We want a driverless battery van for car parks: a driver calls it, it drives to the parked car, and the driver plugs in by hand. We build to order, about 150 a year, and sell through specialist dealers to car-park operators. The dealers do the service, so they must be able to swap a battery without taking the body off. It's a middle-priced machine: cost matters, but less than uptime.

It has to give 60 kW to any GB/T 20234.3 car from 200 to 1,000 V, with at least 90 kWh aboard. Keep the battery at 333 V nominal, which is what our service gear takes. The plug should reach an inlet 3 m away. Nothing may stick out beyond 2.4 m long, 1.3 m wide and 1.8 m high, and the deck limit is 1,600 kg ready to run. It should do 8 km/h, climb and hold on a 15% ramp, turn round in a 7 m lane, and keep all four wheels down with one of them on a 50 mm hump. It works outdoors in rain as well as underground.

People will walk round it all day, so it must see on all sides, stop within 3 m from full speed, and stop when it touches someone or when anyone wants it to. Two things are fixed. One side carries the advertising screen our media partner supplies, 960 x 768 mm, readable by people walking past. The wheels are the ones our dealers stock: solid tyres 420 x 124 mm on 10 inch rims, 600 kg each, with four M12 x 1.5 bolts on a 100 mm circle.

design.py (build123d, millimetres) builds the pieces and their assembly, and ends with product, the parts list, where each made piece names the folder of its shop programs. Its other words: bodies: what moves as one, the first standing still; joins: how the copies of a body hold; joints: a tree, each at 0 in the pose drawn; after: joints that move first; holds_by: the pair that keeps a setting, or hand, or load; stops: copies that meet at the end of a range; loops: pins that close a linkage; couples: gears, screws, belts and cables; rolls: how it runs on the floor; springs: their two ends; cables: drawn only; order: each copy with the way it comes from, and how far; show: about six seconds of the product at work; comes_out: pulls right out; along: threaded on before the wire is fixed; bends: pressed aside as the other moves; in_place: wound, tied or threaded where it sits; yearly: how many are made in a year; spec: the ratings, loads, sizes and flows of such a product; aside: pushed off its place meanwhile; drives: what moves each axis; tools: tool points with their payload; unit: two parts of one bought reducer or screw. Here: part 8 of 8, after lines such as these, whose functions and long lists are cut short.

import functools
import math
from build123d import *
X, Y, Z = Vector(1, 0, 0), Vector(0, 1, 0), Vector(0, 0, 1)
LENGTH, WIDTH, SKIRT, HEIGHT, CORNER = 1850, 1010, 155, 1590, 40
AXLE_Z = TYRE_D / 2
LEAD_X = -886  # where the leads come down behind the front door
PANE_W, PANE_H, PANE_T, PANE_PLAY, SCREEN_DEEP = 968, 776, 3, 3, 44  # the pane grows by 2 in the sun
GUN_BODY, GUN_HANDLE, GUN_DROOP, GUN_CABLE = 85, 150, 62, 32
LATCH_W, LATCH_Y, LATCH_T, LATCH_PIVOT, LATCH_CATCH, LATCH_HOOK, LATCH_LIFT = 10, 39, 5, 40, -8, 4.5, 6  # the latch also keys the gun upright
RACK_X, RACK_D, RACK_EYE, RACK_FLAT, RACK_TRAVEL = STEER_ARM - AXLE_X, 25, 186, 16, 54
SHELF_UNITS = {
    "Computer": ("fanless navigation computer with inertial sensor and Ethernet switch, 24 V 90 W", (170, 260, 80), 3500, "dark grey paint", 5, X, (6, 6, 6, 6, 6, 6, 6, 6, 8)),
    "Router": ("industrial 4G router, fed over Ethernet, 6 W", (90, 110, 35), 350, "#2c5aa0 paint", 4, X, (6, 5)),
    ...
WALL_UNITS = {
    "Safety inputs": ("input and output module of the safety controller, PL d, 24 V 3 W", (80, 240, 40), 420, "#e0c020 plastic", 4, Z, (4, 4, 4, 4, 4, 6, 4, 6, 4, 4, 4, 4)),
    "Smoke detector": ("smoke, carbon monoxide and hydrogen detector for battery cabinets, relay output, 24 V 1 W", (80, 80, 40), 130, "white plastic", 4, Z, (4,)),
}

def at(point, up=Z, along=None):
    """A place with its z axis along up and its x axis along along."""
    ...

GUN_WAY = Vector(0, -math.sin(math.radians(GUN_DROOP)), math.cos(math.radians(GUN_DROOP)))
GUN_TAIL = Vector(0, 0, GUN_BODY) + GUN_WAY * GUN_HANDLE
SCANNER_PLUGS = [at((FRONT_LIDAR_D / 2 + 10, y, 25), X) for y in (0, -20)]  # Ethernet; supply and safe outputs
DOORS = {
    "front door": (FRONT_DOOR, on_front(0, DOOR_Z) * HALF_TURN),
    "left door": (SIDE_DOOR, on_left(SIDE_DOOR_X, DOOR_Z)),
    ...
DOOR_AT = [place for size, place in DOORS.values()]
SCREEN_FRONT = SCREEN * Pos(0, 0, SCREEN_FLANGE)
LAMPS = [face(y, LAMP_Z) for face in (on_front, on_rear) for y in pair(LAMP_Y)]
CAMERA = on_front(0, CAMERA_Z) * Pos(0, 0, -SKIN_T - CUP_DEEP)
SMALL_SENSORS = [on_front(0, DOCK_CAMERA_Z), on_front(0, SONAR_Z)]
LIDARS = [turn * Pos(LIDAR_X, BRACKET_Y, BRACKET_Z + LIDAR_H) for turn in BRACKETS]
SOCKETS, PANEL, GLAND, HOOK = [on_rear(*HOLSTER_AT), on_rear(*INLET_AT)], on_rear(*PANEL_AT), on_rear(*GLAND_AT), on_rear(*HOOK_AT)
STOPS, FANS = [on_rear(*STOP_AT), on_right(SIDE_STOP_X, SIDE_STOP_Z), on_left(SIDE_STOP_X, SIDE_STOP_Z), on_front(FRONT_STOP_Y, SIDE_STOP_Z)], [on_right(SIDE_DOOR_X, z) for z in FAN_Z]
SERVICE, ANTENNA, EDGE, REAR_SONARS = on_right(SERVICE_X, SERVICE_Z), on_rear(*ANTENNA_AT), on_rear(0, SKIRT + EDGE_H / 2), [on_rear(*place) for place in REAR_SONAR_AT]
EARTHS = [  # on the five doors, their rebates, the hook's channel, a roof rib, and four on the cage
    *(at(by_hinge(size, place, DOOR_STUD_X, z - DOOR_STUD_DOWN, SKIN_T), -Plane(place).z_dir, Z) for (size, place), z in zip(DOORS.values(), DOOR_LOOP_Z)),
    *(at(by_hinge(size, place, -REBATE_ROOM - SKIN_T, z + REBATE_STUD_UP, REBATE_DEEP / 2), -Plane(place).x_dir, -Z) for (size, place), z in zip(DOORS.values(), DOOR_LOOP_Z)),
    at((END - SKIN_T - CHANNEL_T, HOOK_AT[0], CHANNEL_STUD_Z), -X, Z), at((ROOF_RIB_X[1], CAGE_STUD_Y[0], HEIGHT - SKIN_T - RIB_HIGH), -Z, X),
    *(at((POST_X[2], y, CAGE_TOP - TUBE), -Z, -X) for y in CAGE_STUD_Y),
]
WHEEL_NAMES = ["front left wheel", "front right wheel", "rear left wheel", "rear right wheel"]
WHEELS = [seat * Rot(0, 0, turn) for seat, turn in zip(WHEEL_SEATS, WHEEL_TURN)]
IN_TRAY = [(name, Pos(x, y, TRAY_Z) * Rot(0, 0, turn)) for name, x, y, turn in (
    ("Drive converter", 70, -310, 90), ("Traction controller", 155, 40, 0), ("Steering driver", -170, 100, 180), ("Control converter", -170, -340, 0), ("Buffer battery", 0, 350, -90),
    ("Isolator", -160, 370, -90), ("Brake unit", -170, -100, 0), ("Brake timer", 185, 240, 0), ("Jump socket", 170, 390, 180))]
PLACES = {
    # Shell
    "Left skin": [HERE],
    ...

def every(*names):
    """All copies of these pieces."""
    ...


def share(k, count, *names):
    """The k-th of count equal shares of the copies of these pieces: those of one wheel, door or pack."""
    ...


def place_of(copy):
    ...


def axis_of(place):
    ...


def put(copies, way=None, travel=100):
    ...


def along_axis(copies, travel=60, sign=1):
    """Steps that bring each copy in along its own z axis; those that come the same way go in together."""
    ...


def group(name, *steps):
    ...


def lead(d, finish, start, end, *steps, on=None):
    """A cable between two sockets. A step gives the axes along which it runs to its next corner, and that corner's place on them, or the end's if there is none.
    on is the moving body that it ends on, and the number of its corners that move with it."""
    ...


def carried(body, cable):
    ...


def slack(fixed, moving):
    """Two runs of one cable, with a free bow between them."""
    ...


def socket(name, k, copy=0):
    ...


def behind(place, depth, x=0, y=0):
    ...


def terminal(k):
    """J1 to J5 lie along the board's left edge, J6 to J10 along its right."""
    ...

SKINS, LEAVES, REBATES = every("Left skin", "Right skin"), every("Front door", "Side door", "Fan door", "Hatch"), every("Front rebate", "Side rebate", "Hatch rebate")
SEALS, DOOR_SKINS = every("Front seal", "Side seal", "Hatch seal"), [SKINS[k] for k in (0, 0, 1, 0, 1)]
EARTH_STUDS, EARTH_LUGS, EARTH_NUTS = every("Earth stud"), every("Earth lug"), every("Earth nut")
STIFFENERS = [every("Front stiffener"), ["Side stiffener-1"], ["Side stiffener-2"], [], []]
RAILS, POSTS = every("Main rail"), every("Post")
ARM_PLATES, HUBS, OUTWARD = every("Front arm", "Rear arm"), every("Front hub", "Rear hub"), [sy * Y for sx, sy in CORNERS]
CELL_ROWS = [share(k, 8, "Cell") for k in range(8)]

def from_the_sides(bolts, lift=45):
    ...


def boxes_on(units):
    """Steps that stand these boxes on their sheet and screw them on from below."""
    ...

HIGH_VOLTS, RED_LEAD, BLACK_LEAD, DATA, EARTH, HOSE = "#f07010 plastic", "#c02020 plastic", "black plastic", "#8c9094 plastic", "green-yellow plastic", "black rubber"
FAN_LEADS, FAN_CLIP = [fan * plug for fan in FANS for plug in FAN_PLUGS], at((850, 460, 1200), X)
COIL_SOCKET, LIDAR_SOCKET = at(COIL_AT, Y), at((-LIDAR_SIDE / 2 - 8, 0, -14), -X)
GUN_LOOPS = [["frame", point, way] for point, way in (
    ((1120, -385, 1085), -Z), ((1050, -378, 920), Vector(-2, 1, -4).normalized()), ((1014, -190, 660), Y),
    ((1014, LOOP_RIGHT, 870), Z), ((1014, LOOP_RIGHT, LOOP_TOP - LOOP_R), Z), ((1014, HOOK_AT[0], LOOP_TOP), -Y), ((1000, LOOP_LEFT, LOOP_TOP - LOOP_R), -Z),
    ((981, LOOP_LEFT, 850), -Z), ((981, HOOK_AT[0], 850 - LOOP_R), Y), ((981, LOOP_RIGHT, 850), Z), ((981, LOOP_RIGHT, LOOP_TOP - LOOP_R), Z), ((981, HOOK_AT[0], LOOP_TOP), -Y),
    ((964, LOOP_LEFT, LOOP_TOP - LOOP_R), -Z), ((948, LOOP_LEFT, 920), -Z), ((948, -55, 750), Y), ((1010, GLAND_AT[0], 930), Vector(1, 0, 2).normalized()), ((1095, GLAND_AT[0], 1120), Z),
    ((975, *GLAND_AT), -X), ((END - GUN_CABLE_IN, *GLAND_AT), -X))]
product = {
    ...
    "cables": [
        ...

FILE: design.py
        lead(5, BLACK_LEAD, socket("Router", 1), behind(ANTENNA, 20), ("y", -230), ("z", 1200), ("x", 310), ("z", 1300), ("x", 350), "z", "y"),
        lead(6, DATA, socket("Computer", 2), socket("Screen player", 0), ("y", -120), "x", ("y", -164), ("yz", -176, 1157)),
        lead(6, DATA, socket("Screen player", 1), behind(SCREEN_FRONT, SCREEN_DEEP - 6, 60, 290), ("y", -200), "x", "z"),
        lead(6, DATA, socket("Computer", 3), LIDARS[0] * LIDAR_SOCKET, ("y", -170), ("z", 1420), ("y", -478), ("x", 815), ("z", 1513), "y"),
        lead(6, DATA, socket("Computer", 4), LIDARS[1] * LIDAR_SOCKET, ("y", -150), ("x", -670), ("y", 478), ("x", -815), ("z", 1513), "y"),
        lead(6, DATA, socket("Computer", 5), PLACES["Front lidar"][0] * SCANNER_PLUGS[0], ("y", -164), ("z", 1240), ("x", LEAD_X), "z", ("x", -650), "y"),
        lead(6, DATA, socket("Computer", 6), behind(CAMERA, 22), ("y", -180), ("z", 1300), ("y", 110), ("x", LEAD_X), "z", ("y", 70), ("xy", -862, 40), "y"),
        lead(6, DATA, socket("Computer", 7), behind(SMALL_SENSORS[0], 18), ("y", -180), ("z", 1320), ("y", 164), ("x", LEAD_X), "z", "y"),
        lead(5, DATA, terminal(5), behind(SMALL_SENSORS[1], 22), ("y", -160), ("x", 240), ("y", -80), ("x", -760), ("y", 250), ("z", 1240), ("x", LEAD_X), "z", "y"),
        lead(5, BLACK_LEAD, terminal(8), behind(LAMPS[0], 48, 0, 8), ("y", -20), ("z", 1200), ("y", -90), ("x", -780), ("z", 1260), ("y", -250), ("x", LEAD_X), ("z", 470), "y", ("x", -853), "z"),
        lead(5, BLACK_LEAD, behind(LAMPS[0], 48, 0, -8), behind(LAMPS[1], 48), ("x", -840), ("z", 470), "y", "z"),
        lead(5, BLACK_LEAD, terminal(9), behind(LAMPS[2], 48, 0, 8), ("y", -20), ("z", 1200), ("x", 330), ("z", 530), ("y", 100), ("x", 400), ("z", 480), ("x", 760), ("y", -330), "z", ("x", 830), ("xy", 860, -303)),
        lead(5, BLACK_LEAD, behind(LAMPS[2], 48, 0, -8), behind(LAMPS[3], 48), ("x", 840), ("z", 470), "y", "z"),
        # The fans' lead hangs in a bow beside their door's hinge
        slack(lead(5, BLACK_LEAD, terminal(10), FAN_CLIP, ("y", 10), ("z", 1191), ("y", 90), ("z", 1224), ("x", 350), ("xz", 370, 1200), ("x", 890), "y"), carried("right door", lead(5, BLACK_LEAD, FAN_LEADS[3] * Pos(0, 0, 100), FAN_LEADS[3]))),
        carried("right door", lead(5, BLACK_LEAD, FAN_LEADS[2], FAN_LEADS[1], ("x", 760), "z")),
        # The gun's cable hangs twice over its hook
        {"d": GUN_CABLE, "finish": "black rubber", "through": [["gun", (SOCKETS[0] * Pos(GUN_TAIL)).position, axis_of(SOCKETS[0] * at(GUN_TAIL, GUN_WAY))], *GUN_LOOPS]},
    ],
    "order": [
        # Ladder frame
        put(["Cross member-1"]), put(RAILS, -Z), put(every("Cross member")[1:], Z),
        put(every("Hanger", "Damper lug", "Upper seat"), -Z), put(every("Hanger cheek"), -Z),
        put(every("Hanger gusset", "Outrigger"), -Z, 200), *along_axis(every("Rail cap")),
        put(["Sensor room-1"], -Z), put(["Sensor floor-1"], -Z), *along_axis(every("Frame nut M8", "Frame nut M10"), 30), put(["Floor-1"], Z), put(every("Wheel housing"), -Z, 400),
        *along_axis(every("Chiller nut"), 20), put(["Floor gland-1"], Z), put(["Grommet-3"], X, 20),
        put(["Sounder-1"], X, 40), put(["Sounder nut-1"], -X, 40), *along_axis(every("Bay nut"), 10),
        put(["Front lidar-1"], -X, 200), *along_axis(every("Front lidar screw")), *along_axis(every("Bay screw"), 20),
        group("low tray", put(["Low tray-1"]), *boxes_on(IN_TRAY)), put(["@low tray"], -Z, 300), *along_axis(every("Tray screw")),
        *[group(f"arm {k + 1}", put(ARM_PLATES[2 * k:2 * k + 1]), put(share(k, 4, "Arm eye"), Y), put(ARM_PLATES[2 * k + 1:2 * k + 2], Y), put(share(k, 4, "Lower seat"), Z)) for k in range(4)],
        *[group(f"knuckle {k + 1}", put(share(k, 2, "Upright")), put(share(k, 2, "Spindle"), OUTWARD[k]), put(share(k, 2, "Knuckle ear", "Steering arm"), -OUTWARD[k])) for k in range(2)],
        *[group(f"hub {k + 1}", put([HUBS[k]]), put(share(k, 2, "Inner cup", "Inner cone"), -OUTWARD[k]), put(share(k, 2, "Hub seal"), -OUTWARD[k]), put(share(k, 2, "Outer cup", "Outer cone"), OUTWARD[k]),
                put(share(k, 4, "Brake disc"), -OUTWARD[k]), *along_axis(share(k, 4, "Disc screw"))) for k in range(2)],
        *[group(f"tie rod {k + 1}", put(share(k, 2, "Tie rod")), *[step for n in (2 * k, 2 * k + 1) for step in (
            put(share(n, 4, "Jam nut"), axis_of(PLACES["Jam nut"][n]), 30), put(share(n, 4, "Rod end", "Rod ball"), axis_of(PLACES["Jam nut"][n]), 40))]) for k in range(2)],
        # The high bearing is pressed onto the pinion first. A sleeve on both its rings then presses the pinion home, against an anvil under the low bearing's inner ring
        group("pinion", put(["Pinion-1"]), put(every("High bearing outer", "High bearing inner"), Z, 120)),
        group("steering gear", put(["Rack housing-1"]), *along_axis(every("Rack guide"), 30), *along_axis(every("Rack bush"), 40, -1), put(every("Low bearing outer", "Low bearing inner"), Z), put(["Rack-1"], Y, 330),
              *along_axis(every("Rack collar")), put(every("Collar pin"), Z, 50), *along_axis(every("Rack boot"), 150),
              put(["@pinion"], Z), put(["Gear cap-1"], -Z, 20), put(["Pinion key-1"], X, 20),
              put(["@tie rod 1", "@tie rod 2"], -Z), *along_axis(every("Ball bolt")[::2], 55), *along_axis(every("Ball nut")[::2], 30),
              put(every("Steering gearbox", "Worm wheel", "Worm"), Z), *along_axis(every("Gearbox screw")), put(every("Servo", "Servo rotor"), Y), *along_axis(every("Servo screw"), 140),
              put(every("Angle sensor", "Sensor magnet"), Z), *along_axis(every("Sensor screw"))),
        group("front axle", put(["Front beam-1"]), put(every("Beam sleeve"), -X), put(["@arm 1"], -Y, 200), put(["@arm 2"], Y, 200), put(["Kingpin boss-1"], -Y), put(["Kingpin boss-2"], Y), *along_axis(every("Kingpin bush", "Grease nipple")),
              put(every("Thrust bearing", "Thrust race"), -Z, 20), put(every("Kingpin shim"), Z, 20), put(every("Thrust washer"), Z, 20), put(every("Kingpin seal")[::2], -Z, 20), put(every("Kingpin seal")[1::2], Z, 20),
              *[step for k in range(2) for step in (
                  put(share(k, 4, "Arm bush", "Arm bush sleeve"), OUTWARD[k]), put([f"@knuckle {k + 1}"], OUTWARD[k]), put(share(k, 2, "Kingpin"), Z, 190), put(share(k, 2, "Kingpin nut"), -Z),
                  put([f"@hub {k + 1}"], OUTWARD[k]), put(share(k, 2, "Tab washer"), OUTWARD[k]), put(share(k, 2, "Spindle nut"), OUTWARD[k]), *along_axis(share(k, 2, "Split pin"), 45), put(share(k, 2, "Hub cap"), OUTWARD[k]),
                  put(share(k, 2, "Parking caliper"), -X), *along_axis(share(k, 2, "Front caliper bolt"), 40))],
              put(["@steering gear"], X), *along_axis(every("Gear bolt"), 80), *along_axis(every("Ball bolt")[1::2], 55), *along_axis(every("Ball nut")[1::2], 30),
              *along_axis(share(0, 2, "Lower stop")), put(every("Front spring"), Z)),
        # Rear axle
        *[group(f"axle half {k + 1}", put(share(k, 2, "Axle tube")), put([f"@arm {k + 3}"], OUTWARD[k], 200), put(share(k, 2, "Axle flange"), -OUTWARD[k]), put(share(k, 2, "Axle end"), OUTWARD[k]),
                put(share(k + 2, 4, "Arm bush", "Arm bush sleeve"), OUTWARD[k])) for k in range(2)],
        *[group(f"hub {k + 3}", put([HUBS[k + 2]]), put(share(k + 2, 4, "Brake disc"), -OUTWARD[k]), *along_axis(share(k + 2, 4, "Disc screw"))) for k in range(2)],
        group("rear axle", put(every("Reducer", "Crown wheel", "Side gear", "Lay gear", "Input pinion")), put(every("Traction motor", "Traction rotor"), Y), *along_axis(every("Motor screw"), 200),
              put(every("Parking brake", "Parking disc"), Y), *along_axis(every("Park screw"), 80), put(every("Motor encoder", "Encoder magnet"), Y), *along_axis(every("Encoder screw")),
              *[step for k in range(2) for step in (
                  put(share(k, 2, "Axle dowel"), OUTWARD[k], 20), put([f"@axle half {k + 1}"], OUTWARD[k]),
                  *[{"put": [bolt], "path": [OUTWARD[k] * 30, Z * math.copysign(150, place_of(bolt).position.Z - AXLE_Z)]} for bolt in share(k, 2, "Axle bolt")],
                  put(share(k, 2, "Half shaft"), OUTWARD[k], 400),
                  put(share(k, 2, "Rear bearing outer", "Rear bearing inner"), OUTWARD[k], 120), put(share(k, 2, "Bearing cap"), OUTWARD[k]), put(share(k, 2, "Hub key"), Plane(WHEELS[k + 2]).x_dir, 20),
                  *along_axis(share(k, 2, "Cap screw")), put([f"@hub {k + 3}"], OUTWARD[k]), put(share(k, 2, "Hub nut"), OUTWARD[k]),
                  put(share(k, 2, "Caliper"), -X), *along_axis(share(k, 2, "Rear caliper bolt"), 45))],
              *along_axis(share(1, 2, "Lower stop")), put(every("Rear spring"), Z)),
        # Both go up under the frame
        *along_axis(every("Upper stop")), put(["@front axle"], -Z, 300), put(["@rear axle"], -Z, 300),
        put(every("Pivot shim"), -Z, 60), *along_axis(every("Pivot bolt"), 125), *along_axis(every("Pivot nut"), 25),
        *[put(share(k, 4, "Damper tube", "Damper rod"), -Z, 250) for k in range(4)], put(every("Damper shim"), -Z, 60),
        *along_axis(every("Damper top bolt", "Damper foot bolt"), 80), *along_axis(every("Damper top nut", "Damper foot nut"), 25),
        # Cage
        *[group(f"cage side {k + 1}", put(share(k, 2, "Sill")), put(share(k, 2, "Sill sleeve", "Post"), Z), put(share(k, 2, "Pack rail", "Rear rail"), Y), put(share(k, 2, "Top rail"), Z)) for k in range(2)],
        group("cage", put(["@cage side 1"]), put(every("Top tie", "Front tie", "Runner"), Y), put(["@cage side 2"], Y), put(["Bulkhead-1"], X), put(["Rear shelf-1"], Z),
              put(["Duct-1"], Z), put(["Duct-2"], Z), put(every("Duct inlet", "Duct outlet"), Z, 320), put(every("Module nut", "Tank nut"), -Z, 20),
              *[put(parts[-4:], -Z, 30) for parts in (EARTH_STUDS, EARTH_LUGS, EARTH_NUTS)], put(every("Cage nut M8", "Cage nut M10"), Z, 30), put(every("Pack stud"), Z, 30), put(every("Stud bolt"), Z, 50),
              put(every("Guard nut"), -X, 20), put(every("Slot guard"), X, 30), *along_axis(every("Hose grommet"), 20),
              put(every("Wall nut"), X, 20), put(every(*WALL_UNITS), -X, 40), put(every("Wall screw"), -X, 60)),
        put(["Chiller-1"], Z), put(every("Chiller screw"), Z, 20), put(["@cage"], Z, 320), *from_the_sides(every("Cage bolt"), 70),
        # Packs
        *[group(f"row {k + 1}", put(cells[::2]), put(share(k, 8, "Row pad"), Z, 220), put(cells[1::2], Z, 220), put(share(k, 8, "End plate"), Z, 220), {"put": share(k, 8, "Strap"), "in_place": "tied"}, put(share(k, 8, "Cell link"), Z, 20))
          for k, cells in enumerate(CELL_ROWS)],
        *[step for k in range(2) for step in (
            group(f"lid {k + 1}", put(share(k, 2, "Pack lid")), put(share(k, 2, "Lid liner", "Lid gasket"), -Z, 30), put(share(k, 2, "Lid pad"), -Z, 30)),
            group(f"pack {k + 1}", put(share(k, 2, "Pack tray")), put(share(k, 2, "End bearer", "Middle bearer"), -Z), put(share(k, 2, "Pack front", "Pack back"), Z, 250), put(share(k, 2, "Lid nut"), -Z, 20),
                  put(share(k, 2, "Cold plate"), Z, 250), {"put": share(k, 2, "Pack socket", "Disconnect", "Cell monitor", "Extinguisher"), "path": [X * 50, Z * 200]},
                  *along_axis(share(k, 2, "Fitting screw", "Elbow", "Relief valve")), *along_axis(share(k, 2, "Valve nut"), 20),
                  put([f"@row {4 * k + n + 1}" for n in range(4)], Z, 250), put(share(k, 2, "Row bolt"), Z, 250),
                  put(share(k, 2, "Row link", "Pole bar"), Z, 30), *[put(share(k, 2, name), Z, 30) for name in ("Pole washer", "Pole disc", "Pole screw")], put([f"@lid {k + 1}"], Z, 30), put(share(k, 2, "Lid screw"), Z, 20)),
            put([f"@pack {k + 1}"], Y, 950), {"put": share(k, 2, "Pack bolt"), "path": [Z * 45, Y * 100]})],
        # The plugs go on between the ties, and then the guard
        put(every("Pack plug"), -X, 30), put(every("Cable guard"), -X, 30), put(every("Guard screw"), -X, 20),
        # Rear bay and top shelf
        put(every("Charge module", "Tank"), Z), put(every("Module screw", "Tank screw"), Z, 20),
        group("top shelf", put(["Top shelf-1"]), put(["Box wall-1"], Z), put(["Box wall-2"], Z), *along_axis(every("Box nut"), 20), put(every("Front gland", "Rear gland"), Z), put(every("Standoff", "Shelf nut M4", "Shelf nut M5"), -Z, 20),
              put(every("Shunt", "Main fuse", "Output fuse", "Branch fuses", "Contactor", *SHELF_UNITS), Z, 150), put(every("Switchgear screw", "Shelf screw M4", "Shelf screw M5"), Z, 150),
              put([bar for k, bar in enumerate(every("Copper bar")) if k % 4 != 2], Z), put(every("Copper bar")[2::4] + every("Cable lug", "Twin lug"), Z), put(every("Tap lug"), Z), put(every("Terminal screw"), Z),
              put(["Vehicle board-1"], Z), put(every("Board screw"), Z), put(["Box lid-1"], Z), *along_axis(every("Box screw"), 20)),
        {"put": ["@top shelf"], "path": [Z * 10, Y * 950]}, *from_the_sides(every("Shelf bolt")),
        # The shell is welded, coated and fitted out, then lowered over the cage
        *[step for k in range(5) for step in [group(f"rebate {k + 1}", put([REBATES[k]]), *along_axis([*share(k, 5, "Hinge nut"), EARTH_STUDS[k + 5]], 20))]],
        *[group(f"lidar {k + 1}", put(share(k, 2, "Bracket top")), put(share(k, 2, "Bracket foot"), -Z), put(share(k, 2, "Bracket wall"), -Z), put(share(k, 2, "Bracket bottom"), -Z),
                put(share(k, 2, "Lidar spacer"), -Z), put(share(k, 2, "Lidar body", "Lidar collar", "Lidar dome"), -Z), *along_axis(share(k, 2, "Lidar screw"))) for k in range(2)],
        *[group(door, put([LEAVES[k]]), *along_axis(STIFFENERS[k], 40, -1), *along_axis([EARTH_STUDS[k]], 30), *along_axis([EARTH_LUGS[k]], 30), *along_axis([EARTH_NUTS[k]], 30),
                *along_axis(share(k, 5, "Lock barrel", "Lock plug"), 60), *along_axis(share(k, 5, "Lock nut"))) for k, door in enumerate(DOORS)],
        *[group(f"floor lug {k + 1}", put(share(k, 4, "Floor lug")), put(share(k, 4, "Lug nut"), Z, 20)) for k in range(4)],
        group("shell", put(SKINS[:1]), put(SKINS[1:], X + Y, 300),
              *along_axis(every("Arch lip"), 40, -1), put(["Bay lip-1"], X, 60), put(["Bay lip-2"], X, 60), put(["Camera cup-1"], X, 40), put(every("Bezel nut"), Y, 20),
              *[put([f"@rebate {k + 1}"], -axis_of(DOOR_AT[k]), 60) for k in range(5)],
              put(["Front ledge-1"], X, 70), put(["Rear ledge-1"], -Z, 400), put(every("Hook channel", "Gland channel"), -X, 70), put(["Switch bracket-1"], -Y, 40),
              put(["Side ledge-1", "Left ledge-1"], Y), put(["Side ledge-2", "Right ledge-1"], -Y),
              *[put(lugs, way, 100) for k, way in enumerate((Y, -Y)) for lugs in ([f"@floor lug {2 * k + n}" for n in (1, 2)], share(k, 2, "Top lug"))],
              put([EARTH_STUDS[10]], -X, 30), *[{"put": [copy], "path": [axis_of(EARTHS[k]) * 14.5, -axis_of([*DOOR_AT, HOOK][k - 5]) * 120]} for parts in (EARTH_LUGS, EARTH_NUTS) for k, copy in enumerate(parts) if 5 <= k <= 10],
              *along_axis(every("Roof nut", "Hook nut"), 20), *along_axis(every("Service nut") + every("Grille nut")[:8], 120), put(["Hatch ledge-1"], Y), put(["Hatch ledge-2"], -Y), *along_axis(SEALS, 60),
              *along_axis(every("Door switch"), 40), *along_axis(every("Switch nut"), 30),
              *[step for k, door in enumerate(DOORS) for step in [put([f"@{door}"], axis_of(DOOR_AT[k]), 80), put(share(k, 5, "Hinge washer"), axis_of(DOOR_AT[k]), 30), *along_axis(share(k, 5, "Hinge pin"), 20)]],
              put(["Door mat-1"], Y, 60), *along_axis(every("Fan nut"), 20), *along_axis(every("Lock cam"), 20, -1), *along_axis(every("Cam washer"), 20), *along_axis(every("Cam screw"), 20),
              *[put(share(k, 4, "Lamp housing", "Lamp ring", "Lamp lens"), axis_of(LAMPS[k]), 80) for k in range(4)],
              *[put(share(k, 4, "Stop body", "Stop head"), axis_of(STOPS[k]), 80) for k in range(4)],
              *along_axis(every("Camera", "Docking camera", "Sonar", "Rear sonar", "Antenna", "Safety edge", "Gland", "Cable hook", "Front strip", "Corner pad")), put(every("Corner trim"), -X, 20),
              *along_axis(every("Lamp nut", "Camera nut", "Sensor nut", "Stop nut", "Gland nut"), 120),
              put(every("Holster", "Inlet", "Touch panel"), -X), *along_axis(every("Socket screw", "Panel screw", "Hook screw")),
              put(every("Grille")[:2], X, 40), put(every("Grille screw")[:8], X, 20),
              *along_axis(every("Grommet")[:2] + every("Grommet")[3:], 20), put(["@lidar 1"], -Y), put(["@lidar 2"], Y), *along_axis(every("Bracket screw"), 30)),
        put(every("Lug shim", "Floor seal"), Z, 20), put(["@shell"], Z, 1500),
        *[{"put": [washer], "path": [-Z * 20, X * math.copysign(10, place_of(washer).position.X), -Z * 300]} for washer in share(0, 2, "Lug washer")],  # up past the wheel housings
        *along_axis(share(1, 2, "Lug washer"), 20), *along_axis(every("Lug screw", "Top lug screw"), 35),
        put(every("Screen case", "Screen face"), -Y), put(every("Screen pane"), -Y), put(every("Bezel"), -Y), *along_axis(every("Bezel screw")),
        put(every("Fan"), Y, 120), *along_axis(every("Fan screw"), 20),
        group("service panel", put(["Service panel-1"]), put(every("Skin rib"), -Y, 30), put(share(2, 3, "Grille nut"), -Y, 20), put(["Grille-3"], Y, 40), put(share(2, 3, "Grille screw"), Y, 20)),
        put(["@service panel"], Y, 60), put(every("Service screw"), Y, 20),
        # Wheels
        *[group(f"cover {k + 1}", put(share(k, 4, "Wheel cover")), put(share(k, 4, "Petal"), OUTWARD[k], 20)) for k in range(4)],
        *[step for k in range(4) for step in (put(share(k, 4, "Tyre", "Rim"), OUTWARD[k], 150), *along_axis(share(k, 4, "Wheel bolt")), put([f"@cover {k + 1}"], OUTWARD[k], 30))],
        group("roof", put(["Roof plate-1"]), put(["Roof rim-1"], -Z), put(["Roof rim-2"], -Z), put(every("Roof rib"), -Z), put(["Roof seal-1"], -Z), *[put([parts[11]], -Z, 30) for parts in (EARTH_STUDS, EARTH_LUGS, EARTH_NUTS)]),
        put(["@roof"], Z), *along_axis(every("Roof screw"), 30),
        {**put(every("Gun", "Gun latch"), X), "aside": {"Gun latch-1": Z * (LATCH_HOOK + 0.5)}}, put(["Inlet cap-1"], X, 30),
    ],
    "bends": [[seal, leaf] for seal, leaf in zip(SEALS, LEAVES)],
    "spec": {"grams": 1250000, "size": [None, None, HEIGHT], "volts": 333, "watts": 60000, "mates": [["Front hub-1", "PCD 100"], ["Rear hub-1", "PCD 100"]]},
    "tools": [{"on": "Gun-1", "at": SOCKETS[0].position, "payload_kg": 0}],
    "rolls": {"along": [-1, 0, 0], "wheels": [[name, f"Tyre-{k + 1}"] for k, name in enumerate(WHEEL_NAMES)], "driven_by": "rear left wheel"},  # both rear wheels drive
    "show": [
        {"move": {"crown wheel": 270}, "seconds": 1.5}, {"move": {"steering": RACK_TRAVEL}, "seconds": 0.7}, {"move": {"steering": -RACK_TRAVEL}, "seconds": 1}, {"move": {"steering": 0}, "seconds": 0.5},
        {"move": {"gun latch": LATCH_LIFT}, "seconds": 0.2}, {"move": {"gun": 250, "left door lock": 90, "front door lock": 90, "left hatch lock": 90}, "seconds": 0.8},
        {"move": {"left door": 95, "front door": 95, "left hatch": 95}, "seconds": 1.5},
    ],
}
